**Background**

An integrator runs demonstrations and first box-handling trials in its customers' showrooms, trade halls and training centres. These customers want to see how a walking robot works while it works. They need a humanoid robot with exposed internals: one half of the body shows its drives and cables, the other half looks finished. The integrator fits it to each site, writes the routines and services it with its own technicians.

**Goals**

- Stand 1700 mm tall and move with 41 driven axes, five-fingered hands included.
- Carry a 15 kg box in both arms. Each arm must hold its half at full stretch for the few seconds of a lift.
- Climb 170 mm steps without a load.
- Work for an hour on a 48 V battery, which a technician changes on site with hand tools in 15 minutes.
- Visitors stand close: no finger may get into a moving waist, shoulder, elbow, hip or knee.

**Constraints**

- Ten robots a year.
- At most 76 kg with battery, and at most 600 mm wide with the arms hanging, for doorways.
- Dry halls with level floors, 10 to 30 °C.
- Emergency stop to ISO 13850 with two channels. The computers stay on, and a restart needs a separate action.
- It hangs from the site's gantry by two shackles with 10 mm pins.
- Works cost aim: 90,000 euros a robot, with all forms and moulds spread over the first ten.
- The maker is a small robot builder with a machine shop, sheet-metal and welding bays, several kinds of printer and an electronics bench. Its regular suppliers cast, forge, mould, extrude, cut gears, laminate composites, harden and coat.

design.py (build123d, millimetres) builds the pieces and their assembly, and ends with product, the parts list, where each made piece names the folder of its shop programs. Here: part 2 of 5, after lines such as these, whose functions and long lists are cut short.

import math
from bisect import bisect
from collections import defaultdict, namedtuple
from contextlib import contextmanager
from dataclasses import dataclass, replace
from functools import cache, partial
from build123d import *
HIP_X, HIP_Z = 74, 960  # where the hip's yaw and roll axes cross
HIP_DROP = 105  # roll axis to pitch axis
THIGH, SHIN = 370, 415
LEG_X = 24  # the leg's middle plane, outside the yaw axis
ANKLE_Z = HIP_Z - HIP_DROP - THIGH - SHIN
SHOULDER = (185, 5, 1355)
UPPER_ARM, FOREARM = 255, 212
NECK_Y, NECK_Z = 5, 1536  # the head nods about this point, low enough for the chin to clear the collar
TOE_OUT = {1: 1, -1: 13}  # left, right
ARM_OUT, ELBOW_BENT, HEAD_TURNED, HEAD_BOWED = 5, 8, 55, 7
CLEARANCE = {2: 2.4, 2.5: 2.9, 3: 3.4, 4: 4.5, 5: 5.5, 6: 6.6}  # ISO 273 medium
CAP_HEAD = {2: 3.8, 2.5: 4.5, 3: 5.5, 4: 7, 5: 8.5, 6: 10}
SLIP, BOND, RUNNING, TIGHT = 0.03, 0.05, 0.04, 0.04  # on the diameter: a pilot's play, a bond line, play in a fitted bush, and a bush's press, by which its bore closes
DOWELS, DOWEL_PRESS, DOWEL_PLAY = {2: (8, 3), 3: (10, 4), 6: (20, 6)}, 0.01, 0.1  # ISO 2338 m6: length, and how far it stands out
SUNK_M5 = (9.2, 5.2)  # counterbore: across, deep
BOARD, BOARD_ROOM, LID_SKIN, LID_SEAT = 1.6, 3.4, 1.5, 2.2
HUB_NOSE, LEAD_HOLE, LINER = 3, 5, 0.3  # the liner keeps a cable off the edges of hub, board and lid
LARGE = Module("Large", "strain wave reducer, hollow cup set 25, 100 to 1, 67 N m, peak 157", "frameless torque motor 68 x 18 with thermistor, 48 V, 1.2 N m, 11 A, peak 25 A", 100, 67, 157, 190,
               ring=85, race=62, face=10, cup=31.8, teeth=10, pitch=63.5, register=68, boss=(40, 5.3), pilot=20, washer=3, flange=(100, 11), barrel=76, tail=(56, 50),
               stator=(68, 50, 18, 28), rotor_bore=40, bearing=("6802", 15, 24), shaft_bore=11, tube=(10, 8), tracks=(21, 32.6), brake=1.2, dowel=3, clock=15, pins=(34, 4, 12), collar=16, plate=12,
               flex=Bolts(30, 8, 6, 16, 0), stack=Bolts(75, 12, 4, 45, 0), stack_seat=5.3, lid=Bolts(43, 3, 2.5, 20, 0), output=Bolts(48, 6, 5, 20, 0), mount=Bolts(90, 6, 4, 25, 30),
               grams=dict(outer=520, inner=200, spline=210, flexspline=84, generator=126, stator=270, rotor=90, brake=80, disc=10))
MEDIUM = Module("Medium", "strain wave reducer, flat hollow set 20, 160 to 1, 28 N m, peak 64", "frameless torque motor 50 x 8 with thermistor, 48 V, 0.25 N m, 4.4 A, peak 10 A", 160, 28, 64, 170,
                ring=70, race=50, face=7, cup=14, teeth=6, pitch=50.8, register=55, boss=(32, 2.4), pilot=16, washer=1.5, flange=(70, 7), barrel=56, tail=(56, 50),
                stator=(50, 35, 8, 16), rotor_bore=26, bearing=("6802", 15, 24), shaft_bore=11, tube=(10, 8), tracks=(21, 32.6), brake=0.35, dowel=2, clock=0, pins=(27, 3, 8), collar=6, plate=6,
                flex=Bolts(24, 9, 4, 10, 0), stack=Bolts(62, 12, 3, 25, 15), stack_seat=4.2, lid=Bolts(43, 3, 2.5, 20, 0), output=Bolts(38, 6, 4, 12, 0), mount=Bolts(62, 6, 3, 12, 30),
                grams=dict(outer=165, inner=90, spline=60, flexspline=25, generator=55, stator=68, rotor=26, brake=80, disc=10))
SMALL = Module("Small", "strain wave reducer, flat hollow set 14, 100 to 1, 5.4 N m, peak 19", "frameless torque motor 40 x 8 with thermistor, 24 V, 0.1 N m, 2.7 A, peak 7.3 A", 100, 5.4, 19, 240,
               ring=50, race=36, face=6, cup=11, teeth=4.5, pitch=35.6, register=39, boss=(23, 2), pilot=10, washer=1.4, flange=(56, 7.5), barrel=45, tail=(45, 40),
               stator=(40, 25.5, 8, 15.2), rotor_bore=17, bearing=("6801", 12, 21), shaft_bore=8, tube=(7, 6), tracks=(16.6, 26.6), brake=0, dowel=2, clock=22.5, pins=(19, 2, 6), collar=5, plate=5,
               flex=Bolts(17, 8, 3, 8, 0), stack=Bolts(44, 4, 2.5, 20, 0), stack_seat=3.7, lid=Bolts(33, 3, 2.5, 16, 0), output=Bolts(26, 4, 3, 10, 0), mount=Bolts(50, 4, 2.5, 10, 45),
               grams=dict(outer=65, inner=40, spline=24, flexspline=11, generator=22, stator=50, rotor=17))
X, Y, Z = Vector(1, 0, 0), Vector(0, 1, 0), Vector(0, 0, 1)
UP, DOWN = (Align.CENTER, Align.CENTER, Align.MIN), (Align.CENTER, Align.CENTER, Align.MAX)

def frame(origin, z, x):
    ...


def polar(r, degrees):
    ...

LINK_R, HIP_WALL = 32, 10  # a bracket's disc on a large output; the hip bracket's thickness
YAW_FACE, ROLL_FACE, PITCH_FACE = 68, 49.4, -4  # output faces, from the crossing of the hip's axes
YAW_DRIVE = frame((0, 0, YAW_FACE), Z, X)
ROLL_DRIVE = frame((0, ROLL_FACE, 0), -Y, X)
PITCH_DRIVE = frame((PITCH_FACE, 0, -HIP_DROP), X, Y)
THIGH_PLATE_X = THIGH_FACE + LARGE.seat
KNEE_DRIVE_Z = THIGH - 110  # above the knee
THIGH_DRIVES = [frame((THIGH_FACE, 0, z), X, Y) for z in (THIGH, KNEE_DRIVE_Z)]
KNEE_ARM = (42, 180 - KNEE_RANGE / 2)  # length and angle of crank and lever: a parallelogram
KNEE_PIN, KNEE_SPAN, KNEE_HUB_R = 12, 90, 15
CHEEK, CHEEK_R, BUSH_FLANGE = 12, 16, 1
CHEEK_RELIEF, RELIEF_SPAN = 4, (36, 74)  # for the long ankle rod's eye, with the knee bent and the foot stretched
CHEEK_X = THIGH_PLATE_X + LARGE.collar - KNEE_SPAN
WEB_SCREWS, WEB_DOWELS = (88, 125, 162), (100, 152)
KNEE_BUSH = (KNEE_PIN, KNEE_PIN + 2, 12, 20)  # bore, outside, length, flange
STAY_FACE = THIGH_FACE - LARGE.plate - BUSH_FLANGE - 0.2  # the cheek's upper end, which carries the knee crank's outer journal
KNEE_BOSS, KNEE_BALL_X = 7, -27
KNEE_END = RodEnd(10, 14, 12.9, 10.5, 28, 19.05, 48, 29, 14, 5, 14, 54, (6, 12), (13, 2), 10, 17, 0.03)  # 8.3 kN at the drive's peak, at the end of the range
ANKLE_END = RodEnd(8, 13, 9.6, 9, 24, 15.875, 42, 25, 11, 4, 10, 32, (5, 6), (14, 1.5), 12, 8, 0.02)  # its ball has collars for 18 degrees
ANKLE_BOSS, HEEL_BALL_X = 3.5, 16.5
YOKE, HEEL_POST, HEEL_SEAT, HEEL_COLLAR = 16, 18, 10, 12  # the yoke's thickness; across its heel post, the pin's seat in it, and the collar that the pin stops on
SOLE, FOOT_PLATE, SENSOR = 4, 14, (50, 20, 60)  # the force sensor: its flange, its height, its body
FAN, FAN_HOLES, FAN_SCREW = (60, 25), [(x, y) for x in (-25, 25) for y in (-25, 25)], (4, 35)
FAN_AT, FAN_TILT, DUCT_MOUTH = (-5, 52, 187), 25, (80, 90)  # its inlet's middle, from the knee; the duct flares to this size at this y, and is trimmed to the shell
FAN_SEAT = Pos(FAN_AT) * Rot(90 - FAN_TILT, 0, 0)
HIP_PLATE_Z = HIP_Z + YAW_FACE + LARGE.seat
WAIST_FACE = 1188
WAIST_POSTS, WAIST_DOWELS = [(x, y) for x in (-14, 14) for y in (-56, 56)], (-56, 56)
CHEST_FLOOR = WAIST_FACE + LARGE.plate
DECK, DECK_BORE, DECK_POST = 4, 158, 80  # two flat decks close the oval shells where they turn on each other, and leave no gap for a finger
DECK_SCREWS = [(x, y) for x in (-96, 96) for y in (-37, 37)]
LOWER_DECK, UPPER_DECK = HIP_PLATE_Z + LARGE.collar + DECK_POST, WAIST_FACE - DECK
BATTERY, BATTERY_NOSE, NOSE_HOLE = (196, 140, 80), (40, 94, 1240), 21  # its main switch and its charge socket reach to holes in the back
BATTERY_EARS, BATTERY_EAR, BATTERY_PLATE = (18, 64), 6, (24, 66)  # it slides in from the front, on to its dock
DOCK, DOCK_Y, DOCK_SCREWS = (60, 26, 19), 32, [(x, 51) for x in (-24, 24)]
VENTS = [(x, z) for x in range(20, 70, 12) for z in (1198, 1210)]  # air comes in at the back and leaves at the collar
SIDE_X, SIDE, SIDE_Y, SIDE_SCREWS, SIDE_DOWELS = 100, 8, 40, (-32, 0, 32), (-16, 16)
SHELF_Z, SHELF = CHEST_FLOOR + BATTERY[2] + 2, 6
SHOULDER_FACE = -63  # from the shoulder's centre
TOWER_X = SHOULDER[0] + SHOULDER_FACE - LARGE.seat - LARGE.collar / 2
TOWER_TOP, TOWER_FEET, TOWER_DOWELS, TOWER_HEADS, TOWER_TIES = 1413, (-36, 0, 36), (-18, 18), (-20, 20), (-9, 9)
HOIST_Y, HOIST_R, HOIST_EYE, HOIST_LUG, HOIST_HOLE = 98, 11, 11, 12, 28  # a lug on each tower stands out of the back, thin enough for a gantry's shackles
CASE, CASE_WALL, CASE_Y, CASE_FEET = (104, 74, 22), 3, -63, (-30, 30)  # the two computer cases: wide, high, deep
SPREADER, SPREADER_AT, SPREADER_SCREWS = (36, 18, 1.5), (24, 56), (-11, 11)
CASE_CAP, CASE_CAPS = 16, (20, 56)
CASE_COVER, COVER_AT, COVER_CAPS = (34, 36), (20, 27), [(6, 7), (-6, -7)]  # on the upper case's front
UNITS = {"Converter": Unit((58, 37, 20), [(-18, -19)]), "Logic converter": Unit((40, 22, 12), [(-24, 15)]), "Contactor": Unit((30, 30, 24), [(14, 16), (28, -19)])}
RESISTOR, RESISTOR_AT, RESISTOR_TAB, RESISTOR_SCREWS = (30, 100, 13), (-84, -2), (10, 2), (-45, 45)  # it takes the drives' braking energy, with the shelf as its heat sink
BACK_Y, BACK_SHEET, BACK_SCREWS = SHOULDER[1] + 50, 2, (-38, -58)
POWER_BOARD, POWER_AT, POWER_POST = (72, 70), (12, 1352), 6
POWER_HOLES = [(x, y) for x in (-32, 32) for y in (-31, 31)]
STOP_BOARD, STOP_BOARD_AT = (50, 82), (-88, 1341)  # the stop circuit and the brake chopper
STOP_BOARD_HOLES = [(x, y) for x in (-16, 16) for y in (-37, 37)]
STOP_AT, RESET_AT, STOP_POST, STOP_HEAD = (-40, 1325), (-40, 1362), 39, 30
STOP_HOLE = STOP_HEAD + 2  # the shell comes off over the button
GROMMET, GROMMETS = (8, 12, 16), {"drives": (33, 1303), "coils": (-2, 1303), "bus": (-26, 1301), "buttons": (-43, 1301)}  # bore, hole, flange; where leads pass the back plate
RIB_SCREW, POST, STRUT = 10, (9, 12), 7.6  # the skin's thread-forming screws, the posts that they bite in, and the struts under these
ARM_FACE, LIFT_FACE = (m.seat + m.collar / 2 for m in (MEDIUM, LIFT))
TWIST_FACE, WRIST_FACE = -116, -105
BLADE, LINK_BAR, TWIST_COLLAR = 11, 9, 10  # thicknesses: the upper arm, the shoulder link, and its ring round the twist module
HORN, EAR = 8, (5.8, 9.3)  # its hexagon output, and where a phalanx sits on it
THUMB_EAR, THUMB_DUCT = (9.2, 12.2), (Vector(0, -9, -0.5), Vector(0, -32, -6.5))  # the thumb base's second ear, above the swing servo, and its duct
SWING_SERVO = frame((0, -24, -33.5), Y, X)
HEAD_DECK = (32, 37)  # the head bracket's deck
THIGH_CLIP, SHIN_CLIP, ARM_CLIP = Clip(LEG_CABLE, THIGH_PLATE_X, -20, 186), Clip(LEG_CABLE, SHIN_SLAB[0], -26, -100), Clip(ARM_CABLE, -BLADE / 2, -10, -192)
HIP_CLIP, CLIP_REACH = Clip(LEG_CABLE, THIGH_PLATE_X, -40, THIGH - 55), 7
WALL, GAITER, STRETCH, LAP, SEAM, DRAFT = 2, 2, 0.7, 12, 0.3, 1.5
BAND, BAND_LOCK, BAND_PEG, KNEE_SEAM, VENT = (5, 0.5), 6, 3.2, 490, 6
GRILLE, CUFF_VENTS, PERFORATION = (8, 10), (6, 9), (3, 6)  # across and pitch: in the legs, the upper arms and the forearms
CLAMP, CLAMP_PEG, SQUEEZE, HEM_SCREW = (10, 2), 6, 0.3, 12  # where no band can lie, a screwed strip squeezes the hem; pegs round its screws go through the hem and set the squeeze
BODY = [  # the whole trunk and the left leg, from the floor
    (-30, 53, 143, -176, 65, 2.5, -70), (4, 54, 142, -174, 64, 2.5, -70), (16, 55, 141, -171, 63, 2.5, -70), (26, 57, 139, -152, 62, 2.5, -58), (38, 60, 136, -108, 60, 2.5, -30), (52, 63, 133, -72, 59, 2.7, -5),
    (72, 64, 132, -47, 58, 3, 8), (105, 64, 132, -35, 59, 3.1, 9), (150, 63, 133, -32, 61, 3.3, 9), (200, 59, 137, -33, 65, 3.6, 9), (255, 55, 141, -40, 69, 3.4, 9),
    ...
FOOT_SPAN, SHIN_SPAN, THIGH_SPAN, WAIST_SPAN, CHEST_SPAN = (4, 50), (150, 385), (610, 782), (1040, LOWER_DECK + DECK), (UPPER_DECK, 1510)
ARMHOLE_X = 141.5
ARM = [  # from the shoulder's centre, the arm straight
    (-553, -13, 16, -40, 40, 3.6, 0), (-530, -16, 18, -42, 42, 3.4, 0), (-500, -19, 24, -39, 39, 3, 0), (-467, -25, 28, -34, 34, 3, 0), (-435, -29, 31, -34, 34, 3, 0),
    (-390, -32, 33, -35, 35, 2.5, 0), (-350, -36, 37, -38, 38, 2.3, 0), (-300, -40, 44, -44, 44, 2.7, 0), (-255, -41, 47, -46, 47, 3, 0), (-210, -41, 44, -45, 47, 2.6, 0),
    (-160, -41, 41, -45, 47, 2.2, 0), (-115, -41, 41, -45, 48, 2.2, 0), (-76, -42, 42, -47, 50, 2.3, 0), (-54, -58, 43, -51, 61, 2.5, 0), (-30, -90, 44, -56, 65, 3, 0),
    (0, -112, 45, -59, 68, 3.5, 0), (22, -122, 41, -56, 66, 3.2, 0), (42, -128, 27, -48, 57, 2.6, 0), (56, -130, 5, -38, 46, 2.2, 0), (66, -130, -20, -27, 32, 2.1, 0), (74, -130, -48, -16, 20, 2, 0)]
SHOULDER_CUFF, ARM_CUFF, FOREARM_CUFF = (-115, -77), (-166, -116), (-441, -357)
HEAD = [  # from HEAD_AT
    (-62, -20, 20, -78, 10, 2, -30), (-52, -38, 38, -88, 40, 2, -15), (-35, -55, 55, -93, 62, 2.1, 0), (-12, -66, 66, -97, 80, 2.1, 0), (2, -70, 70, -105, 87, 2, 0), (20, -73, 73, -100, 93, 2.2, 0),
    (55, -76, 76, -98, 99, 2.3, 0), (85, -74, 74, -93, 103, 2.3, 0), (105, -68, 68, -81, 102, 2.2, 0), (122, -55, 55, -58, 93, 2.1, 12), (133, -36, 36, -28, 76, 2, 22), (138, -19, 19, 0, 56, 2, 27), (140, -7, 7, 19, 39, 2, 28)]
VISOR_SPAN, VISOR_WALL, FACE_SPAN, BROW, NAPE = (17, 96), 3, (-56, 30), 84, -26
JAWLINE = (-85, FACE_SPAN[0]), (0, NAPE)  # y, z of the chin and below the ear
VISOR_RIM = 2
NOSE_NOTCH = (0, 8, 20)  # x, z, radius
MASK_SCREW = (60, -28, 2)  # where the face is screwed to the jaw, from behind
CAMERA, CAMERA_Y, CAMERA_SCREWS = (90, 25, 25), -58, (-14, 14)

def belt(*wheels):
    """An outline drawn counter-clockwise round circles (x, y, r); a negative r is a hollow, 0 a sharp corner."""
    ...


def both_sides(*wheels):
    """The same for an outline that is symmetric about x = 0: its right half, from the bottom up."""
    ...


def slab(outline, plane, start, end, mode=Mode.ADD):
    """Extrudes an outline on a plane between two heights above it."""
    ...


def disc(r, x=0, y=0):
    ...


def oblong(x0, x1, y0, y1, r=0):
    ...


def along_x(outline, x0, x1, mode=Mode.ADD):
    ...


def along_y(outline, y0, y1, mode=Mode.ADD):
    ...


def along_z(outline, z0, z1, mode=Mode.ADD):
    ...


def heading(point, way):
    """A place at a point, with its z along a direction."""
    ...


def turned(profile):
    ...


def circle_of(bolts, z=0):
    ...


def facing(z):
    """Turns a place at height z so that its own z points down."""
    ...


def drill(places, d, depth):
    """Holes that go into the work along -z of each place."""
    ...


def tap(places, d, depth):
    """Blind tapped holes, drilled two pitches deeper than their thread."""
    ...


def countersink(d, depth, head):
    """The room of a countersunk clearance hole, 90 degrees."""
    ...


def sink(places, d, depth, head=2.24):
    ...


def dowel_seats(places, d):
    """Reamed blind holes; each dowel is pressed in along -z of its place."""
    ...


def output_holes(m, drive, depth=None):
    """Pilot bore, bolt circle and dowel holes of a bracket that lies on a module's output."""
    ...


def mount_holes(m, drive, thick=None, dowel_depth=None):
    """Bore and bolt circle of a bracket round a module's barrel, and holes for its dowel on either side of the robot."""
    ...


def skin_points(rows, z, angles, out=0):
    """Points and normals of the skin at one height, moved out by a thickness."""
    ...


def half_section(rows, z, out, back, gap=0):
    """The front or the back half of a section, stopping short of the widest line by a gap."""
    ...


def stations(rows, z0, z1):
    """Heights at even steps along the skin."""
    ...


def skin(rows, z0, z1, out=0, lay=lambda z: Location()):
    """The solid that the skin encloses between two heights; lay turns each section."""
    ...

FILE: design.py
def half_shell(rows, z0, z1, back, out=0, wall=WALL):
    sections = []
    for z in stations(rows, z0, z1):
        outer, inner = (half_section(rows, z, o, back, SEAM) for o in (out, out - wall))
        sections.append(Wire([outer, Edge.make_line(outer @ 1, inner @ 1), inner, Edge.make_line(inner @ 0, outer @ 0)]))
    return Solid.make_loft(sections)


def sleeve(rows, z0, z1, out, wall, lay=lambda z: Location()):
    add(skin(rows, z0, z1, out, lay))
    add(skin(rows, z0, z1, out - wall, lay), mode=Mode.SUBTRACT)


def spot(rows, z, angle, out=0):
    """A fixing point on the skin, its z along the normal."""
    point, normal = skin_points(rows, z, [angle])[0]
    return heading(point + normal * out, normal)


def posts(rows, fixings, inside=WALL):
    """A post under each fixing point (z, angle, root), on a strut from its root."""
    tips = []
    for z, angle, root in fixings:
        place = spot(rows, z, angle)
        near = [Plane(place).to_local_coords(p) for k in range(-9, 10) for p, _ in skin_points(rows, z + k / 2, [angle + j for j in range(-14, 15)], -inside)]
        tips.append(place * Pos(0, 0, min(p.Z for p in near if math.hypot(p.X, p.Y) < POST[0] / 2 + 0.4)))
        with Locations(tips[-1]):
            Cylinder(POST[0] / 2, POST[1], align=DOWN)
        elbow = (tips[-1] * Pos(0, 0, 2.5 - POST[1])).position
        with Locations(heading(root, elbow - Vector(root))):
            Cylinder(STRUT / 2, (elbow - Vector(root)).length, align=UP)
    drill(tips, 2.4, POST[1] - 2)


def screw_seat(rows, z, angle, out=0):
    """Screws that a gaiter hides lie a little deeper."""
    hidden = rows is BODY and any(0 < d < LAP for d in (z - THIGH_SPAN[0], THIGH_SPAN[1] - z, z - SHIN_SPAN[0], z - WAIST_SPAN[0]))
    return spot(rows, z, angle, out - hidden * (STRETCH + 0.1))


def screw_rooms(rows, fixings, out=0):
    hole = countersink(3, 5, 2).transform_geometry(Matrix())
    return [screw_seat(rows, z, a, out) * hole for z, a, _ in fixings]


def on_half(fixings, back):
    return [f for f in fixings if (math.cos(math.radians(f[1])) < 0) == back]


def fixing_holes(rows, fixings):
    add(screw_rooms(rows, fixings), mode=Mode.SUBTRACT)


def blend(z, z0, z1):
    t = min(max((z - z0) / (z1 - z0), 0), 1)
    return t * t * (3 - 2 * t)


LEG_PLANE = HIP_X + LEG_X
KNEE_Z = ANKLE_Z + SHIN
THIGH_RIB_X = LEG_PLANE + THIGH_PLATE_X + LARGE.collar
THIGH_RIBS = {"upper": (KNEE_Z + THIGH - 55, 47, 28), "lower": (KNEE_Z + 143, 20, 13)}  # height, half length, half the screws' distance
THIGH_FIXINGS = {"upper": [(776, 48, (THIGH_RIB_X + 5, -43, 800)), (776, 136, (THIGH_RIB_X + 5, 43, 800))], "lower": [(616, 52, (THIGH_RIB_X + 4, -16, 628)), (616, 128, (THIGH_RIB_X + 4, 16, 628))]}
SPAR_DEPTH, SHIN_RIB_SCREWS = 11, (180, 220)
SHIN_FIXINGS = [[(z, 180 * back, (LEG_PLANE, (2 * back - 1) * (SPAR_DEPTH + 4), root)) for z, root in ((156, 168), (255, 232))] for back in (0, 1)]
FOOT_RIB_Y, FOOT_RIB_Z = -52, SOLE + FOOT_PLATE
FOOT_FIXINGS = [(26, 180 - 80 * s, (LEG_PLANE + 19 * s, FOOT_RIB_Y + 3, 22)) for s in (-1, 1)]
INSTEP_FIXINGS = [(44, 52 * s, (LEG_PLANE + 18 * s, FOOT_RIB_Y - 3, 22)) for s in (-1, 1)]
FOOT_BOSSES = [(44, angle, None) for angle in (0, 120, 180, 240)]  # of the foot shell; with the instep's posts they take the screws of the ankle clamps
WAIST_RIB_Y = CASE_Y - CASE[2] / 2
WAIST_FIXINGS = [[(z, abs(180 * back - a), (x, (1 - 2 * back) * WAIST_RIB_Y, HIP_PLATE_Z - 4)) for z, a, x in ((1046, 7, 12), (1070, 48, 38))] for back in (0, 1)]
CHEST_RIB_Z, CHEST_RIB_SCREWS = CHEST_FLOOR + 12, (-16, 16)
CHEST_FIXINGS = [(1212, 66, (SIDE_X + SIDE + 4, -26, CHEST_RIB_Z)), (1212, 114, (SIDE_X + SIDE + 4, 26, CHEST_RIB_Z))]
COLLAR_Z = TOWER_TOP + SMALL.collar
COLLAR_FIXINGS = [(1424, 17, (TOWER_X - 9, NECK_Y - 24, COLLAR_Z + 5)), (1424, 163, (TOWER_X - 9, NECK_Y + 24, COLLAR_Z + 5))]
SHOULDER_RIB_X, SHOULDER_RIB_SCREWS = SHOULDER_FACE + LARGE.plate, [polar(27, a) for a in (30, 150)]
SHOULDER_FIXINGS = [(29, 7, (-48, -29, 20)), (29, 173, (-48, 29, 20)), (60, 34, (-48, -8, 35)), (60, 146, (-48, 8, 35))]
SHOULDER_CLAMP = (-36, 20)  # the middle of its arch, and the height of its ends, from the shoulder's centre
SHOULDER_CUFF_SCREWS, SHOULDER_CUFF_Z = (-8, 8), TWIST_FACE + MEDIUM.seat + MEDIUM.collar / 2
SKULL_FIXINGS = [(10, 145, (15, 27, HEAD_DECK[1] + 4)), (10, 215, (-15, 27, HEAD_DECK[1] + 4)), (103, 180, (0, 27, HEAD_DECK[1] + 4))]  # clear of the head band
GLOVE_PADS, GLOVE_CLAMP_X = [(15.8, y, -66) for y in (-19, 19)], 20.8  # from the wrist: where the glove is clamped to the back of the hand
HEMS = {"waist": (BODY, WAIST_SPAN[0] + LAP / 2), "hip": (BODY, THIGH_SPAN[1] - LAP / 2), "upper knee": (BODY, THIGH_SPAN[0] + LAP / 2), "lower knee": (BODY, SHIN_SPAN[1] - LAP / 2), "ankle": (BODY, SHIN_SPAN[0] + LAP / 2),
        "shoulder": (ARM, SHOULDER_CUFF[0] + 1.5 * LAP), "upper elbow": (ARM, ARM_CUFF[0] + LAP / 2), "lower elbow": (ARM, FOREARM_CUFF[1] - LAP / 2), "glove": (ARM, FOREARM_CUFF[0] + LAP / 2)}
UNPEGGED = "waist", "ankle"  # a seam or a screw lies under these bands' locks


def peg_holes(*hems):
    """Where the bands' pegs go into a shell, as x, z and size."""
    return [(round(spot(rows, z, 180).position.X, 1), z, BAND_PEG) for rows, z in (HEMS[hem] for hem in hems)]


def vent_rows(x, z, columns, rows, holes):
    """A field of holes (across, pitch) about its middle."""
    return [(x + p.position.X, z + p.position.Y, holes[0]) for p in GridLocations(holes[1], holes[1], columns, rows)]


# Holes in the backs of shells and cuffs, as x, z and size
THIGH_HOLES = [(LEG_PLANE + FAN_AT[0] + GRILLE[1] * (i + j / 2), KNEE_Z + FAN_AT[2] + polar(GRILLE[1] * j, 60)[1], GRILLE[0])
               for j in range(-3, 4) for i in range(-3, 4) if abs(i + j) <= 3] + peg_holes("hip", "upper knee")
SHIN_HOLES = vent_rows(LEG_PLANE, 350, 4, 3, GRILLE) + peg_holes("lower knee")
WAIST_HOLES = vent_rows(45, 1146, 6, 5, GRILLE)
SHOULDER_CUFF_HOLES = vent_rows(0, SHOULDER_CUFF[0] + LAP / 2, 5, 1, CUFF_VENTS) + peg_holes("shoulder")
ARM_CUFF_HOLES = vent_rows(0, (sum(ARM_CUFF) + LAP) / 2, 5, 3, CUFF_VENTS) + peg_holes("upper elbow")
CHEST_HOLES = [(BATTERY_NOSE[0], BATTERY_NOSE[2], NOSE_HOLE), (TOWER_X, TOWER_TOP - HOIST_R, HOIST_HOLE), *((x, z, VENT) for x, z in VENTS)]
STOP_HOLES = [(-x, z, STOP_HOLE) for x, z in (STOP_AT, RESET_AT)]
WRIST_Z = -UPPER_ARM - FOREARM
LIFTED = Rot(0, -ARM_OUT, 0)


def mirrored(part):
    with BuildPart() as other:
        add(mirror(part, Plane.YZ, mode=Mode.PRIVATE))
    return other.part


def back_holes(holes):
    for size in sorted({d for *_, d in holes}):
        drill([heading((x, 120, z), Y) for x, z, d in holes if d == size], size, 120)


def make_thigh_shell(back):
    with BuildPart() as shell:
        add(half_shell(BODY, *THIGH_SPAN, back))
        fixing_holes(BODY, on_half(THIGH_FIXINGS["upper"] + THIGH_FIXINGS["lower"], back))
        back_holes(THIGH_HOLES * back)
    return shell.part


def make_shin_shell(back):
    with BuildPart() as shell:
        add(half_shell(BODY, *SHIN_SPAN, back))
        fixing_holes(BODY, SHIN_FIXINGS[back])
        back_holes(SHIN_HOLES * back)
    return shell.part


def make_waist_shell(back):
    with BuildPart() as shell:
        add(half_shell(BODY, *WAIST_SPAN, back))
        split(bisect_by=Plane.YZ.offset(SEAM))
        fixing_holes(BODY, WAIST_FIXINGS[back])
        back_holes(WAIST_HOLES * back)
    return shell.part


def make_chest_shell(back, stop_button=False):
    with BuildPart() as shell:
        add(half_shell(BODY, *CHEST_SPAN, back))
        along_x(oblong(-200, 200, 1000, 1600), SEAM, ARMHOLE_X, Mode.INTERSECT)
        fixing_holes(BODY, on_half(CHEST_FIXINGS + COLLAR_FIXINGS, back))
        back_holes(CHEST_HOLES * back + STOP_HOLES * stop_button)
    return shell.part


def make_waist_deck():
    """It fills the shells' rim. Its screws are sunk on the side where the other deck passes."""
    rim = Wire([half_section(BODY, LOWER_DECK, -WALL - 0.5, back) for back in (0, 1)])
    with BuildPart() as deck:
        along_z(Face(Pos(0, 0, -LOWER_DECK) * rim), 0, DECK)
        drill([Pos(0, 0, DECK)], DECK_BORE, DECK)
        sink([Pos(x, y, DECK) for x, y in DECK_SCREWS], 4, DECK)
    return deck.part


def make_chest_partition():
    """The flat face of the white half, along the breastbone. Flat, as cut: x is the robot's y, y its height."""
    low, high, lid, battery, case = CHEST_SPAN[0] + 6, 1430, SHELF_Z + SHELF + CASE[1] + 0.5, -BATTERY[1] / 2 - 2, CASE_Y - CASE[2] - 0.5
    front = [(skin_points(BODY, z, [0], -WALL - 0.1)[0][0].Y, z) for z in stations(BODY, low, high)]
    with BuildPart() as partition:
        with BuildLine() as outline:
            Spline(front)
            Polyline(front[-1], (-36, high), (-36, lid), (case, lid), (case - 3.5, SHELF_Z - 1), (battery, SHELF_Z - 1), (battery, low), front[0])
        along_z(Face(outline.wire()), 0, WALL)
    return partition.part


JAW_PLANE = Plane((0, *JAWLINE[0]), x_dir=X, z_dir=X.cross(Vector(0, *JAWLINE[1]) - Vector(0, *JAWLINE[0])))


def make_face():
    with BuildPart() as face:
        add(half_shell(HEAD, *FACE_SPAN, 0))
        split(bisect_by=JAW_PLANE)
        x, y, z = MASK_SCREW
        with BuildPart(mode=Mode.PRIVATE) as lugs:
            for way in (-1, 1):
                along_y(belt((way * x, z, 3.5), (way * (x + 10), z, 6)), y - 11, y)
            add(skin(HEAD, z - 10, z + 10, -WALL / 2), mode=Mode.INTERSECT)
        add(lugs.part)
        drill([heading((way * x, y, z), Y) for way in (-1, 1)], 2.4, 8)
    return face.part


def make_visor(back):
    with BuildPart() as visor:
        add(half_shell(HEAD, *VISOR_SPAN, back, VISOR_WALL + 0.1, VISOR_WALL))
        if not back:
            along_y(disc(NOSE_NOTCH[2], *NOSE_NOTCH[:2]), -130, -60, Mode.SUBTRACT)
    return visor.part


def make_visor_rim(back):
    """The raised edge along the brow."""
    with BuildPart() as rim:
        add(half_shell(HEAD, BROW, VISOR_SPAN[1], back, VISOR_WALL + VISOR_RIM + 0.2, VISOR_RIM))
    return rim.part


# ================================================================ soft skin over the joints
# The grade is Shore A 10, which stretches to six times its length; the knee asks half as much again. Bands clamp the hems on the shells.
def toed_out(degrees):
    return Pos(HIP_X, 0, 0) * Rot(0, 0, degrees) * Pos(-HIP_X, 0, 0)


# hem: the plane that it ends at; wall: up to this height a flat wall closes it there; seam: the height of a fine ridge
Gaiter = namedtuple("Gaiter", "rows span lay hem holes wall seam", defaults=(lambda z: Location(), None, (), None, None))
SKIN_OUT = GAITER - STRETCH
CLAMP_OUT = SKIN_OUT - SQUEEZE + CLAMP[1]


def lock_holes(*hems, lay=lambda z: Location()):
    spots = [(lay(z), spot(rows, z, 180).position) for rows, z in (HEMS[hem] for hem in hems)]
    return [turn * Solid.make_cylinder(BAND_LOCK / 2 + 0.3, 8, Plane(at - Y * 4, z_dir=Y)) for turn, at in spots]


def clamp_holes(rows, fixings):
    return [spot(rows, z, angle, -3) * Solid.make_cylinder(CLAMP_PEG / 2, 6) for z, angle, _ in fixings]


def hip_gaiter(side):
    def lay(z):
        return toed_out(TOE_OUT[side] * blend(z, 1030, 790))

    return Gaiter(BODY, (THIGH_SPAN[1] - LAP, WAIST_SPAN[0] + LAP), lay, Plane.YZ.offset(SEAM), lock_holes("hip", "waist", lay=lay), WAIST_SPAN[0] - 1)


def knee_gaiter():
    return Gaiter(BODY, (SHIN_SPAN[1] - LAP, THIGH_SPAN[0] + LAP), holes=lock_holes("upper knee", "lower knee"), seam=KNEE_SEAM)


def ankle_gaiter():
    return Gaiter(BODY, (FOOT_SPAN[1] - LAP, SHIN_SPAN[0] + LAP), holes=clamp_holes(BODY, INSTEP_FIXINGS + FOOT_BOSSES) + lock_holes("ankle"))


def shoulder_gaiter():
    armhole = Plane(LIFTED.inverse() * Plane.YZ.offset(ARMHOLE_X + 1.5 - SHOULDER[0]).location)
    return Gaiter(ARM, (SHOULDER_CUFF[0] + LAP, ARM[-1][0]), hem=armhole, holes=clamp_holes(ARM, SHOULDER_FIXINGS) + lock_holes("shoulder"))


def elbow_gaiter():
    def lay(z):
        return Pos(0, 0, -UPPER_ARM) * Rot(-ELBOW_BENT * blend(z, 55 - UPPER_ARM, -55 - UPPER_ARM), 0, 0) * Pos(0, 0, UPPER_ARM)

    return Gaiter(ARM, (FOREARM_CUFF[1] - LAP, ARM_CUFF[0] + LAP), lay, holes=lock_holes("upper elbow", "lower elbow", lay=lay))


def glove():
    """It ends clear of the closed fingers, and the thumb swings in a slot."""
    _, y, z = SWING_SERVO.position + Z * WRIST_Z
    slot = Solid.extrude(Pos(0, 0, z - EAR[1] - 1.5) * oblong(-40, 8, y - 40, y + 8, 4), Z * (EAR[1] + THUMB_EAR[1] + 3))
    pegs = [Solid.make_cylinder(CLAMP_PEG / 2, 10, Plane((x - 5, y, z + WRIST_Z), z_dir=X)) for x, y, z in GLOVE_PADS]
    return Gaiter(ARM, (ARM[0][0], FOREARM_CUFF[0] + LAP), hem=Plane((18, 0, ARM[0][0] + 0.5), z_dir=(0.3, 0, 1)), holes=[slot, *pegs, *lock_holes("glove")])


def gaiter_solids(g):
    """Its outside, and its hollow."""
    with BuildPart(mode=Mode.PRIVATE) as outside:
        add(skin(g.rows, *g.span, SKIN_OUT, g.lay))
        if g.seam:
            add(skin(g.rows, g.seam - 0.75, g.seam + 0.75, SKIN_OUT + 0.5))
    with BuildPart(mode=Mode.PRIVATE) as hollow:
        add(skin(g.rows, *g.span, SKIN_OUT - GAITER, g.lay))
        if g.wall:
            along_x(oblong(-200, 200, 0, g.wall), -200, SEAM + GAITER, Mode.SUBTRACT)
    return outside.part, hollow.part


def make_gaiter(form, *side):
    """A soft sleeve, a little smaller than the shells that it is stretched over."""
    g = form(*side)
    outside, hollow = gaiter_solids(g)
    with BuildPart() as soft:
        add(outside)
        add(hollow, mode=Mode.SUBTRACT)
        if g.hem:
            split(bisect_by=g.hem)
        if g.holes:
            add(g.holes, mode=Mode.SUBTRACT)
    return soft.part


def make_hem_band(hem):
    """Drawn tight, so that it sinks into the hem. Its flat lock sits in a hole at the back of the hem, and a peg under the lock goes into the shell."""
    rows, z = HEMS[hem]
    with BuildPart() as band:
        sleeve(rows, z - BAND[0] / 2, z + BAND[0] / 2, SKIN_OUT + 0.3, BAND[1])
        lock = spot(rows, z, 180)
        with Locations(lock):
            Cylinder(BAND_LOCK / 2, SKIN_OUT + 0.6, align=UP)
        for x, _, hole in peg_holes(hem) * (hem not in UNPEGGED):
            along_y(disc((hole - 0.1) / 2, x, z), lock.position.Y - WALL, lock.position.Y + 1)
    return band.part


def clamp_pegs(rows, fixings, seat):
    """Each stands on a face that lies this far outside the skin, and takes a countersunk screw."""
    with Locations(*(spot(rows, z, angle, seat) for z, angle, _ in fixings)):
        Cylinder(CLAMP_PEG / 2, CLAMP_OUT - CLAMP[1] / 2 - seat, align=UP)
    add(screw_rooms(rows, fixings, CLAMP_OUT), mode=Mode.SUBTRACT)


def make_ankle_clamp(back):
    z = FOOT_BOSSES[0][0]
    with BuildPart() as clamp:
        add(half_shell(BODY, z - CLAMP[0] / 2, z + CLAMP[0] / 2, back, CLAMP_OUT, CLAMP[1]))
        clamp_pegs(BODY, on_half(INSTEP_FIXINGS + FOOT_BOSSES, back), 0.1)
    return clamp.part


def shoulder_arch(out):
    """A strip along the upper half of the shoulder gaiter's rim."""
    x, z = SHOULDER_CLAMP
    with BuildPart(mode=Mode.PRIVATE) as arch:
        sleeve(ARM, z - 5, ARM[-1][0], out, CLAMP[1])
        slab(oblong(-100, 100, z, 100), Plane(LIFTED.inverse() * Plane.YZ.location), x - CLAMP[0] / 2, x + CLAMP[0] / 2, Mode.INTERSECT)
    add(arch.part)


def make_shoulder_clamp():
    with BuildPart() as clamp:
        with BuildPart(mode=Mode.PRIVATE) as strip:
            shoulder_arch(CLAMP_OUT)
            clamp_pegs(ARM, SHOULDER_FIXINGS, 0.1 - STRETCH)
        add(LIFTED * strip.part)
    return clamp.part


def make_glove_clamp():
    """From the wrist: a bar across the back of the hand."""
    x, y, z = GLOVE_PADS[1]
    with BuildPart() as clamp:
        along_x(belt((-y - 1, z, CLAMP[0] / 2), (y + 1, z, CLAMP[0] / 2)), x, GLOVE_CLAMP_X)
        add(Pos(0, 0, -WRIST_Z) * skin(ARM, WRIST_Z + z - CLAMP[0], WRIST_Z + z + CLAMP[0], SKIN_OUT - SQUEEZE), mode=Mode.SUBTRACT)
        for way in (-1, 1):
            along_x(disc(CLAMP_PEG / 2, way * y, z), x, GLOVE_CLAMP_X)
        drill([heading((GLOVE_CLAMP_X, way * y, z), X) for way in (-1, 1)], CLEARANCE[3], GLOVE_CLAMP_X - x)
    return clamp.part


# ================================================================ printed covers and ribs
def cuff(span, face, screws):
    """A short tube with a foot that reaches the link's inner face."""
    add(skin(ARM, *span))
    with BuildPart(mode=Mode.PRIVATE) as room:
        add(skin(ARM, *span, -WALL))
        along_z(oblong(-60, face, screws[0] - 5, screws[-1] + 5), span[0], span[0] + 12, Mode.SUBTRACT)
    add(room.part, mode=Mode.SUBTRACT)
    drill([heading((-60, y, span[0] + 6), -X) for y in screws], CLEARANCE[3], 60 + face)
    drill([heading((-60, y, span[0] + 6), -X) for y in screws], 6, 60 + face - 4)


ARM_CUFF_SCREWS, FOREARM_CUFF_SCREWS, SPAR_X = (-7, 7), (-4, 4), (-9, -1)


def make_shoulder_cuff():
    """Round the twist module, with a foot that reaches the back of the shoulder link."""
    face, screws = ARM_FACE + LINK_BAR, [heading((x, 60, SHOULDER_CUFF_Z), Y) for x in SHOULDER_CUFF_SCREWS]
    with BuildPart() as tube:
        add(skin(ARM, *SHOULDER_CUFF))
        with BuildPart(mode=Mode.PRIVATE) as room:
            add(skin(ARM, *SHOULDER_CUFF, -WALL))
            along_z(oblong(-13, 13, face, 60), SHOULDER_CUFF_Z - 6, SHOULDER_CUFF[1], Mode.SUBTRACT)
        add(room.part, mode=Mode.SUBTRACT)
        drill(screws, CLEARANCE[3], 60 - face)
        drill(screws, 6, 60 - face - 2.5)
        back_holes(SHOULDER_CUFF_HOLES)
    return tube.part


def make_arm_cuff():
    with BuildPart() as tube:
        cuff(ARM_CUFF, -BLADE / 2, ARM_CUFF_SCREWS)
        back_holes(ARM_CUFF_HOLES)
    return tube.part


def make_forearm_cuff():
    with BuildPart() as tube:
        cuff(FOREARM_CUFF, SPAR_X[0], FOREARM_CUFF_SCREWS)
        back_holes(peg_holes("lower elbow", "glove"))
        drill([heading((x, 60, z), Y) for x, z, _ in vent_rows(0, sum(FOREARM_CUFF) / 2, 6, 9, PERFORATION)], PERFORATION[0], 120)
    return tube.part


def make_foot_shell():
    with BuildPart() as shell:
        sleeve(BODY, BODY[0][0] + 4, FOOT_SPAN[1], 0, WALL)
        split(bisect_by=Plane.XY.offset(FOOT_SPAN[0]))
        fixing_holes(BODY, FOOT_FIXINGS + INSTEP_FIXINGS)
        with Locations(*(spot(BODY, z, angle, -WALL / 2) for z, angle, _ in FOOT_BOSSES)):
            Cylinder(POST[0] / 2, RIB_SCREW - WALL / 2, align=DOWN)
        drill([spot(BODY, z, angle, 1) for z, angle, _ in FOOT_BOSSES], 2.4, RIB_SCREW + 2)
    return shell.part


def make_skull():
    with BuildPart() as skull:
        add(skin(HEAD, NAPE, HEAD[-1][0]))
        add(skin(HEAD, NAPE, HEAD[-1][0] - 2 * WALL, -WALL), mode=Mode.SUBTRACT)
        along_x(oblong(-150, 1, -100, BROW), -100, 100, Mode.SUBTRACT)
        fixing_holes(HEAD, SKULL_FIXINGS)
    return skull.part


def make_jaw():
    """The grey housing behind the clear face. It hangs under the head bracket, is open below for the collar, and has two ears for the face."""
    x, y, z = MASK_SCREW
    with BuildPart() as jaw:
        add(skin(HEAD, -40, HEAD_DECK[0], -11))
        add(skin(HEAD, -41, HEAD_DECK[0] - 4, -13), mode=Mode.SUBTRACT)
        along_x(belt((-70, -45, 0), (100, -45, 0), (100, 60, 0), (-34, 60, 0), (-34, -14, 0)), -100, 100, Mode.SUBTRACT)
        for way in (-1, 1):
            along_z(oblong(*sorted((way * (x - 9), way * (x - 4.5))), y - 10, y + 3), z - 4, z + 4)
            along_y(oblong(*sorted((way * (x - 8), way * (x + 3.5))), z - 4, z + 4, 2), y, y + 3)
        drill([heading((way * x, y + 3, z), Y) for way in (-1, 1)], CLEARANCE[3], 3)
        drill([Pos(x, CAMERA_Y, HEAD_DECK[0]) for x in CAMERA_SCREWS], CLEARANCE[3], 4)
    return jaw.part


HEAD_RIB_SCREWS = [(x, 2) for x in (-14, 14)]


def make_head_rib():
    with BuildPart() as rib:
        along_z(oblong(-21, 21, -5, 32, 4), HEAD_DECK[1], HEAD_DECK[1] + 8)
        posts(HEAD, SKULL_FIXINGS)
        drill([Pos(x, y, HEAD_DECK[1] + 8) for x, y in HEAD_RIB_SCREWS], CLEARANCE[3], 8)
    return rib.part

def fan_duct():
    """It ends half a millimetre from the shell, round the inlet's holes, so that the fan draws only outside air."""
    knee, r, boss = Pos(LEG_PLANE, 0, KNEE_Z), FAN[0] / 2, FAN_SCREW[1] - FAN[1] + 1
    seat, mouth = knee * FAN_SEAT, knee * Pos(FAN_AT[0], DUCT_MOUTH[1], FAN_AT[2]) * Rot(90, 0, 0)
    with BuildPart(mode=Mode.PRIVATE) as duct:
        slab(oblong(-r - 1, r + 1, -r - 1, r + 1, 4), Plane(seat), -boss / 2, 0)
        for wall, mode in ((WALL, Mode.ADD), (0, Mode.SUBTRACT)):
            loft([seat * disc(r - 1.5 + wall), mouth * disc(DUCT_MOUTH[0] / 2 + wall)], mode=mode)
        with Locations(*(seat * Pos(at) for at in FAN_HOLES)):
            Cylinder(5, boss, align=DOWN)
        add(skin(BODY, *THIGH_SPAN, -WALL - 0.5), mode=Mode.INTERSECT)
    return duct.part


def make_thigh_rib(which):
    z, half, screw = THIGH_RIBS[which]
    with BuildPart() as rib:
        along_x(oblong(-half, half, z - 5, z + 5, 2), THIGH_RIB_X, THIGH_RIB_X + 9)
        posts(BODY, THIGH_FIXINGS[which])
        if which == "lower":  # an arm carries the fan's duct
            x, edge = THIGH_RIB_X, LEG_PLANE + FAN_AT[0] + FAN[0] / 2
            along_x(belt((half - 3, z, 5), (46, z + 14, 5)), x, x + 9)
            along_x(disc(4.5, 46, z + 14), edge - 3, x)
            add(fan_duct())
            drill([Pos(LEG_PLANE, 0, KNEE_Z) * FAN_SEAT * Pos(at) for at in FAN_HOLES], 0.8 * FAN_SCREW[0], FAN_SCREW[1] - FAN[1] + 1)
        drill([heading((THIGH_RIB_X + 9, y, z), X) for y in (-screw, screw)], CLEARANCE[3], 9)
        drill([heading((THIGH_RIB_X + 19, y, z), X) for y in (-screw, screw)], 6, 13)
    return rib.part


def make_shin_rib(back):
    way = 2 * back - 1
    with BuildPart() as rib:
        along_y(oblong(LEG_PLANE - 5, LEG_PLANE + 5, 163, 237, 3), *sorted((way * SPAR_DEPTH, way * (SPAR_DEPTH + 7))))
        posts(BODY, SHIN_FIXINGS[back])
        drill([heading((LEG_PLANE, way * (SPAR_DEPTH + 7), z), Y * way) for z in SHIN_RIB_SCREWS], CLEARANCE[3], 7)
    return rib.part


FOOT_RIB_SCREWS = (-10, 10)


def make_foot_rib():
    with BuildPart() as rib:
        along_z(oblong(LEG_PLANE - 23, LEG_PLANE + 23, FOOT_RIB_Y - 7, FOOT_RIB_Y + 7, 3), FOOT_RIB_Z, FOOT_RIB_Z + 7)
        posts(BODY, FOOT_FIXINGS + INSTEP_FIXINGS)
        drill([Pos(LEG_PLANE + x, FOOT_RIB_Y, FOOT_RIB_Z + 7) for x in FOOT_RIB_SCREWS], CLEARANCE[3], 7)
    return rib.part


def make_waist_rib(back):
    y = (1 - 2 * back) * WAIST_RIB_Y
    with BuildPart() as rib:
        posts(BODY, WAIST_FIXINGS[back])
        mirror(about=Plane.YZ)
        along_z(oblong(-43, 43, y - 6, y + 6, 3), HIP_PLATE_Z - 8, HIP_PLATE_Z)
        drill([Pos(x, y, HIP_PLATE_Z) for x in CASE_FEET], CLEARANCE[4], 8)
    return rib.part


def make_chest_rib():
    with BuildPart() as rib:
        along_x(oblong(-31, 31, CHEST_RIB_Z - 5, CHEST_RIB_Z + 5, 2), SIDE_X + SIDE, SIDE_X + SIDE + 8)
        posts(BODY, CHEST_FIXINGS)
        drill([heading((SIDE_X + SIDE + 8, y, CHEST_RIB_Z), X) for y in CHEST_RIB_SCREWS], CLEARANCE[3], 8)
    return rib.part


def make_collar_rib():
    with BuildPart() as rib:
        along_z(oblong(TOWER_X - 14, TOWER_X + 5, NECK_Y - 28, NECK_Y + 28, 3), COLLAR_Z, COLLAR_Z + 7)
        posts(BODY, COLLAR_FIXINGS)
        drill([Pos(TOWER_X, NECK_Y + y, COLLAR_Z + 7) for y in TOWER_HEADS], CLEARANCE[4], 7)
        drill([Pos(TOWER_X, NECK_Y + y, COLLAR_Z + 7) for y in TOWER_TIES], CAP_HEAD[4] + 0.6, 7)  # these screws seat on the neck plate itself
    return rib.part


def make_shoulder_rib():
    """An arch on the shoulder bracket. Its posts carry a second one, which the gaiter's inner rim is clamped on."""
    with BuildPart() as rib:
        along_x(disc(39) & oblong(-40, 40, 9, 40), SHOULDER_RIB_X, SHOULDER_RIB_X + 6)
        along_x(oblong(-17.5, 17.5, 0, 33.5, 9), SHOULDER_RIB_X, SHOULDER_RIB_X + 6, Mode.SUBTRACT)
        lifted = [(z, a, (LIFTED.inverse() * Pos(root)).position) for z, a, root in SHOULDER_FIXINGS]
        with BuildPart(mode=Mode.PRIVATE) as arms:
            shoulder_arch(-STRETCH)
            posts(ARM, lifted, STRETCH + 0.3)
            drill([spot(ARM, z, angle) for z, angle, _ in lifted], 2.4, POST[1] / 2)
        add(LIFTED * arms.part)
        along_x(disc(LINK_R + 0.5), SHOULDER_RIB_X - 10, SHOULDER_RIB_X, Mode.SUBTRACT)
        drill([heading((SHOULDER_RIB_X + 6, y, z), X) for y, z in SHOULDER_RIB_SCREWS], CLEARANCE[3], 6)
    return rib.part


# ================================================================ pelvis and chest frame: milled
def make_hip_plate():
    """From its underside."""
    with BuildPart() as plate:
        tongue = -WAIST_RIB_Y
        along_z(both_sides((32, -tongue, 8), (56, -64, -14), (HIP_X, 0, 50), (56, 64, -14), (32, tongue, 8)), 0, LARGE.collar)
        for x in (-HIP_X, HIP_X):
            mount_holes(LARGE, Pos(x, 0, -LARGE.seat))
        drill([Pos(0, 0, LARGE.collar)], 58, LARGE.collar)
        drill([Pos(0, -39, LARGE.collar)], 11, LARGE.collar)  # the computer's cable
        drill([Pos(x, y, LARGE.collar) for x, y in WAIST_POSTS], CLEARANCE[5], LARGE.collar)
        drill([Pos(x, -tongue, LARGE.collar) for x in CASE_FEET], CLEARANCE[4], LARGE.collar)
        drill([Pos(x, tongue, LARGE.collar) for x in CASE_FEET] + [Pos(x, y, LARGE.collar) for x, y in DECK_SCREWS], 4, LARGE.collar)
        drill([Pos(0, y, LARGE.collar) for y in WAIST_DOWELS], 3 + DOWEL_PLAY, LARGE.collar)
    return plate.part


def make_waist_plate():
    """From the waist's output face."""
    top, foot = -LARGE.seat, HIP_PLATE_Z + LARGE.collar - WAIST_FACE
    with BuildPart() as plate:
        along_z(both_sides((14, -55, 7.5), (25, -22, 20), (25, 22, 20), (14, 55, 7.5)), top - LARGE.collar, top)
        for y in (-1, 1):
            along_z(oblong(-20, 20, *sorted((y * 50, y * 62)), 5.5), foot, top - LARGE.collar)
        mount_holes(LARGE, frame((0, 0, 0), -Z, X))
        tap([Pos(x, y, 0) * facing(foot) for x, y in WAIST_POSTS], 5, 12)
        dowel_seats([Pos(0, y, 0) * facing(foot) for y in WAIST_DOWELS], 3)
    return plate.part


def make_chest_floor():
    top = LARGE.plate
    with BuildPart() as plate:
        along_z(oblong(-SIDE_X - SIDE - 2, SIDE_X + SIDE + 2, -42, 42, 4), 0, top)
        for x in (-1, 1):
            along_z(oblong(*sorted((x * 42, x * 92)), -20, 20, 9), 0, top, Mode.SUBTRACT)
        output_holes(LARGE, frame((0, 0, 0), -Z, X))
        drill(circle_of(LARGE.output, top), *SUNK_M5)
        sink([Pos(x * (SIDE_X + SIDE / 2), y, 0) * facing(0) for x in (-1, 1) for y in SIDE_SCREWS], 4, top)
        drill([Pos(x * (SIDE_X + SIDE / 2), y, top) for x in (-1, 1) for y in SIDE_DOWELS], 3 + DOWEL_PLAY, top)
        drill([Pos(x, y, top) for x, y in DECK_SCREWS], 4, top)
    return plate.part


def make_chest_side():
    """From the middle of its lower edge."""
    high = SHELF_Z - CHEST_FLOOR
    with BuildPart() as plate:
        along_x(oblong(-SIDE_Y, SIDE_Y, 0, high), -SIDE / 2, SIDE / 2)
        along_x(oblong(-27, 27, 24, high - 18, 9), -SIDE / 2, SIDE / 2, Mode.SUBTRACT)
        tap([Pos(0, y, high) for y in SIDE_SCREWS] + [Pos(0, y, 0) * facing(0) for y in SIDE_SCREWS], 4, 11.5)
        tap([heading((0, -SIDE_Y, z), -Y) for z in BATTERY_EARS], 4, 9.5)
        dowel_seats([Pos(0, y, high) for y in SIDE_DOWELS] + [Pos(0, y, 0) * facing(0) for y in SIDE_DOWELS], 3)
        drill([heading((SIDE / 2, y, CHEST_RIB_Z - CHEST_FLOOR), X) for y in CHEST_RIB_SCREWS], 3, SIDE)
    return plate.part


def unit_screws(unit):
    return [Pos(way * (unit.size[0] / 2 - 6), 0, 0) * facing(0) for way in (-1, 1)]


def make_shelf():
    with BuildPart() as plate:
        along_z(both_sides((52, -76, 12), (96, -38, 24), (96, 36, 24), (56, 62, 10)), 0, SHELF)
        drill([Pos(x * (SIDE_X + SIDE / 2), y, SHELF) for x in (-1, 1) for y in SIDE_SCREWS], CLEARANCE[4], SHELF)
        sink([Pos(x * TOWER_X, SHOULDER[1] + y, 0) * facing(0) for x in (-1, 1) for y in TOWER_FEET] + [Pos(x, WAIST_RIB_Y, 0) * facing(0) for x in CASE_FEET], 4, SHELF)
        sink([Pos(*at, 0) * p for unit in UNITS.values() for at in unit.places for p in unit_screws(unit)], 3, SHELF)
        drill([Pos(*RESISTOR_AT, SHELF) * Pos(0, y, 0) for y in RESISTOR_SCREWS], 3, SHELF)
        drill([Pos(x, y, SHELF) for x, y in DOCK_SCREWS], CLEARANCE[3], SHELF)
        dowels = [(SIDE_X + SIDE / 2, y) for y in SIDE_DOWELS] + [(TOWER_X, SHOULDER[1] + y) for y in TOWER_DOWELS]
        drill([Pos(way * x, y, SHELF) for way in (-1, 1) for x, y in dowels], 3 + DOWEL_PLAY, SHELF)
        along_z(oblong(-26, 26, 31, 47, 6.5), 0, SHELF, Mode.SUBTRACT)  # for the dock's leads
    return plate.part


def make_shoulder_tower():
    """About the shoulder's pitch axis."""
    foot, top, half = SHELF_Z + SHELF - SHOULDER[2], TOWER_TOP - SHOULDER[2], LARGE.collar / 2
    with BuildPart() as plate:
        eye = HOIST_Y - SHOULDER[1], top - HOIST_R
        along_x(belt((50, foot, 0), (56.5, top - 2 * HOIST_R - 6.5, -6.5), (*eye, HOIST_R), (-24, top - 4, 4), (0, 0, 50), (-50, foot, 0)), -half, half)
        drill([heading((half, *eye), X)], HOIST_EYE, LARGE.collar)
        for way in (-1, 1):  # room for the shackle's jaws
            along_x(oblong(eye[0] - HOIST_R - 5, eye[0] + HOIST_R + 1, top - 2 * HOIST_R - 1, top + 1), *sorted((way * HOIST_LUG / 2, way * half)), Mode.SUBTRACT)
        dowel_seats([Pos(0, y, foot) * facing(0) for y in TOWER_DOWELS], 3)
        mount_holes(LARGE, frame((half + LARGE.seat, 0, 0), -X, Y))
        tap([Pos(0, y, foot) * facing(0) for y in TOWER_FEET], 4, 11.5)
        tap([Pos(0, y, top) for y in TOWER_HEADS + TOWER_TIES], 4, 9.5)
        tap([heading((0, 50, z), Y) for z in BACK_SCREWS], 3, 7)
    return plate.part


def make_neck_plate():
    with BuildPart() as plate:
        along_z(oblong(-TOWER_X - 5, TOWER_X + 5, -28, 28, 4), 0, SMALL.collar)
        mount_holes(SMALL, frame((0, 0, SMALL.seat + SMALL.collar), -Z, X))
        drill([Pos(x * TOWER_X, y, SMALL.collar) for x in (-1, 1) for y in TOWER_HEADS + TOWER_TIES], CLEARANCE[4], SMALL.collar)
    return plate.part


STOP_SCREWS = (-11.5, 11.5)
CHEST_BOARDS = {"Power board": (POWER_AT, POWER_HOLES), "Stop board": (STOP_BOARD_AT, STOP_BOARD_HOLES)}


def stop_post_screws():
    return [(x, z + up) for x, z in (STOP_AT, RESET_AT) for up in STOP_SCREWS]


def make_back_plate():
    """Flat, as cut: x as in the robot, y its height."""
    side, wing = TOWER_X + 1, STOP_BOARD_AT[0] - 18
    with BuildPart() as plate:
        along_z(belt((side, 1295, 4), (side, 1380, 4), (52, 1386, -2), (46, 1388, 4), (-46, 1388, 4), (-52, 1386, -2), (wing, 1380, 4), (wing, 1303, 4), (-side - 10, 1295, -4), (-side, 1295, 4)), 0, BACK_SHEET)
        along_z(Pos(-TOWER_X - LARGE.collar / 2, SHOULDER[2]) * oblong(-LARGE.flange[1] - 2, 1, -15, 15, 2), 0, BACK_SHEET, Mode.SUBTRACT)  # for the shoulder module's flange
        holes = [(x * TOWER_X, SHOULDER[2] + z) for x in (-1, 1) for z in BACK_SCREWS] + [(at[0] + x, at[1] + z) for at, spots in CHEST_BOARDS.values() for x, z in spots] + stop_post_screws()
        drill([Pos(x, z, BACK_SHEET) for x, z in holes], CLEARANCE[3], BACK_SHEET)
        drill([Pos(*at, BACK_SHEET) for at in (STOP_AT, RESET_AT, *GROMMETS.values())], GROMMET[1], BACK_SHEET)
    return plate.part


def make_stop_post():
    with BuildPart() as post:
        Cylinder(STOP_HEAD / 2, STOP_POST, align=UP)
        Hole(7.5)
        drill([Pos(0, 0, STOP_POST)], 16, 12)  # tapped M16 x 1 for the button
        drill([Pos(0, y, 0) * facing(0) for y in STOP_SCREWS], 2.4, 10)
    return post.part


def make_computer_case():
    """From the middle of its lower rear edge; open at the back."""
    wide, high, deep = CASE
    with BuildPart() as case:
        along_y(oblong(-wide / 2, wide / 2, 0, high, 5), -deep, 0)
        along_y(oblong(CASE_WALL - wide / 2, wide / 2 - CASE_WALL, 8, high - CASE_WALL, 4.5), CASE_WALL - deep, 0, Mode.SUBTRACT)
        for x in range(-44, 0, 6):  # vents
            along_y(oblong(x - 2, x + 2, 14, 40, 1.99), -deep, 0, Mode.SUBTRACT)
        drill([heading((SPREADER_AT[0] + x, -deep, SPREADER_AT[1]), -Y) for x in SPREADER_SCREWS], CLEARANCE[3], CASE_WALL)
        drill([Pos(x, -deep / 2, 8) for x in CASE_FEET], 4, 8)
        drill([heading((wide / 2, -deep / 2, z), X) for z in CASE_CAPS] + [heading((COVER_AT[0] + x, -deep, COVER_AT[1] + z), -Y) for x, z in COVER_CAPS], 3, CASE_WALL)
    return case.part


def make_case_cover():
    with BuildPart() as cover:
        with BuildSketch():
            RectangleRounded(*CASE_COVER, 2)
        extrude(amount=SPREADER[2])
        drill([Pos(*at, SPREADER[2]) for at in COVER_CAPS], CLEARANCE[3], SPREADER[2])
    return cover.part


def make_case_cap():
    with BuildPart() as cap_:
        Cylinder(CASE_CAP / 2, SPREADER[2], align=UP)
        Hole(CLEARANCE[3] / 2)
    return cap_.part


def make_heat_spreader():
    with BuildPart() as plate:
        along_z(oblong(-SPREADER[0] / 2, SPREADER[0] / 2, -SPREADER[1] / 2, SPREADER[1] / 2, 2), 0, SPREADER[2])
        drill([Pos(x, 0, SPREADER[2]) for x in SPREADER_SCREWS], CLEARANCE[3], SPREADER[2])
    return plate.part


def make_board(size, holes, d):
    with BuildPart() as board:
        along_z(oblong(-size[0] / 2, size[0] / 2, -size[1] / 2, size[1] / 2, 3), 0, BOARD)
        drill([Pos(x, y, BOARD) for x, y in holes], d, BOARD)
    return board.part


# ================================================================ leg: milled and turned
def make_hip_bracket():
    """Hangs on the yaw output and carries the roll module."""
    y = ROLL_FACE - LARGE.seat
    with BuildPart() as bracket:
        along_z(disc(LINK_R), YAW_FACE - LARGE.plate, YAW_FACE)
        along_y(both_sides((0, 0, 50), (LINK_R + 8.5, 47, -8.5), (LINK_R, YAW_FACE - LARGE.plate, 0)), y - HIP_WALL, y)
        output_holes(LARGE, YAW_DRIVE)
        mount_holes(LARGE, ROLL_DRIVE, HIP_WALL)
    return bracket.part


def make_hip_link():
    """From the roll output, behind, to the pitch output, inside."""
    x0, y1, low = PITCH_FACE - LARGE.plate, ROLL_FACE + LARGE.plate, -HIP_DROP - 6
    with BuildPart() as link:
        along_y(belt((0, 0, LINK_R), (x0 - 20, -44, -20), (x0, -58, 0), (x0, low, 0), (4, low + 9, 9)), ROLL_FACE, y1)
        along_x(belt((0, -HIP_DROP, LINK_R), (y1, low, 0), (y1, -46, 0), (ROLL_FACE, -46, 0), (ROLL_FACE - 8.5, -49, -8.5), (40, -68, 10)), x0, PITCH_FACE)
        output_holes(LARGE, ROLL_DRIVE)
        output_holes(LARGE, PITCH_DRIVE)
    return link.part


def make_thigh_plate():
    """From the knee."""
    x0, x1 = THIGH_PLATE_X, THIGH_PLATE_X + LARGE.collar
    with BuildPart() as plate:
        along_x(both_sides((0, 0, CHEEK_R), (88, 182, -60), (0, KNEE_DRIVE_Z, 50), (0, THIGH, 50)), x0, x1)
        for drive in THIGH_DRIVES:
            mount_holes(LARGE, drive)
        along_x(oblong(-7, 7, 28, 72, 6.5), x0, x1, Mode.SUBTRACT)
        drill([heading((x1, 0, 0), X)], KNEE_PIN, LARGE.collar)
        drill([heading((x1, 0, z), X) for z in WEB_SCREWS], CLEARANCE[5], LARGE.collar)
        drill([heading((x1, 0, z), X) for z in WEB_DOWELS], 6, LARGE.collar)
        drill([heading((x1, s * screw, z - KNEE_Z), X) for z, _, screw in THIGH_RIBS.values() for s in (-1, 1)], 3, LARGE.collar)
        drill([heading((x1, s * clip.y, clip.z), X) for clip in (HIP_CLIP, THIGH_CLIP) for s in (-1, 1)], 3, LARGE.collar)
    return plate.part


def make_thigh_cheek():
    """The inner support of the knee and of its crank, so that it takes the rod's force straight; a web joins it to the thigh plate."""
    top = WEB_SCREWS[-1] + 10
    with BuildPart() as cheek:
        along_x(both_sides((0, 0, CHEEK_R), (6, top - 6, 10)), CHEEK_X, CHEEK_X + CHEEK)
        along_x(both_sides((6, WEB_SCREWS[1], 10), (6, top - 6, 10), (17.5, top + 12, -8.5), (17.5, KNEE_DRIVE_Z - 12, -8.5), (0, KNEE_DRIVE_Z, 12.5)), STAY_FACE - CHEEK, STAY_FACE)
        along_x(oblong(-7, 7, WEB_SCREWS[0] - 10, top, 6), CHEEK_X + CHEEK, THIGH_PLATE_X)
        along_x(oblong(-7, 7, 28, 68, 6.5), CHEEK_X, CHEEK_X + CHEEK, Mode.SUBTRACT)
        along_x(oblong(-20, 20, *RELIEF_SPAN), CHEEK_X + CHEEK - CHEEK_RELIEF, CHEEK_X + CHEEK, Mode.SUBTRACT)
        drill([heading((CHEEK_X + CHEEK, 0, 0), X)], KNEE_PIN, CHEEK)
        drill([heading((STAY_FACE, 0, KNEE_DRIVE_Z), X)], KNEE_BUSH[1], CHEEK)
        tap([heading((THIGH_PLATE_X, 0, z), X) for z in WEB_SCREWS], 5, 12)
        dowel_seats([heading((THIGH_PLATE_X, 0, z), X) for z in WEB_DOWELS], 6)
    return cheek.part


def pin_seat(e, mouth, thick):
    """Where a rod end's pin is pressed in from behind, up to its head; mouth lies on the back of a lever this thick."""
    drill([mouth], e.seat, thick)
    drill([mouth], e.pin_head[0] + 0.5, thick - e.socket)


def crank_pin_profile(e, stock=0):
    """From the ball's inner face. A seat that is larger than the ball's bore is the ball's shoulder too."""
    ball, seat, head, low = (e.d - 0.01) / 2 + stock, (e.seat + e.tight) / 2 + stock, e.pin_head[0] / 2, -e.socket - e.pin_head[1] + 0.1
    step = [(seat, 0, 0.3 + stock), (ball, 0)] if e.seat > e.d else [] if stock else [(seat, -0.5), (ball, -0.5)]
    return [(0, low), (head, low, 0.3), (head, -e.socket), (seat, -e.socket), *step, (ball if step else seat, e.width - 0.3, 0.4 + stock), (0, e.width - 0.3)]


def make_crank_pin(e):
    """Hardened and ground. It carries the rod's load; its screw only clamps the ball."""
    with BuildPart() as pin:
        turned(crank_pin_profile(e))
        tap([Pos(0, 0, e.width - 0.3)], e.screw[0], e.screw[1] + 1.5)
    return pin.part


def heel_pin_profile(stock=0):
    e, shoulder = ANKLE_END, HEEL_BALL_X - ANKLE_END.width / 2
    ball, seat, end = (e.d - 0.01) / 2 + stock, (HEEL_SEAT + e.tight) / 2 + stock, shoulder + e.width - 0.3
    return [(0, -end), (ball, -end, 0.4 + stock), (ball, -shoulder), (HEEL_COLLAR / 2, -shoulder, 0.3), (HEEL_COLLAR / 2, -YOKE / 2), (seat, -YOKE / 2),
            (seat, shoulder, 0.3 + stock), (ball, shoulder), (ball, end, 0.4 + stock), (0, end)]


def make_heel_pin():
    """The same for both ankle rods, through the heel post."""
    end, (d, length) = heel_pin_profile()[-1][1], ANKLE_END.screw
    with BuildPart() as pin:
        turned(heel_pin_profile())
        tap([Pos(0, 0, end), facing(-end)], d, length + 1.5)
    return pin.part


def make_knee_crank():
    """On its module's output, which lies toward +z; the arm points along x. Its journal runs in the thigh cheek."""
    arm, between = KNEE_ARM[0], Rot(0, 0, 90)
    with BuildPart() as crank:
        along_z(belt((0, 0, 31), (arm, 0, 12)), -LARGE.plate, 0)
        along_z(disc(8.5, arm), 2 - LARGE.plate - KNEE_BOSS, -LARGE.plate)
        along_z(disc(KNEE_END.neck / 2, arm), -LARGE.plate - KNEE_BOSS, -LARGE.plate)
        along_z(disc((KNEE_PIN - SLIP) / 2), -LARGE.plate - KNEE_BUSH[2], -LARGE.plate)
        output_holes(LARGE, between, HUB_NOSE + 1)
        drill([between * p * facing(-LARGE.plate) for p in circle_of(LARGE.output)], *SUNK_M5)
        pin_seat(KNEE_END, Pos(arm, 0, 0), LARGE.plate + KNEE_BOSS)
    return crank.part


KNEE_HUB = (CHEEK_X + CHEEK + BUSH_FLANGE + 0.1, THIGH_PLATE_X - BUSH_FLANGE - 0.1)
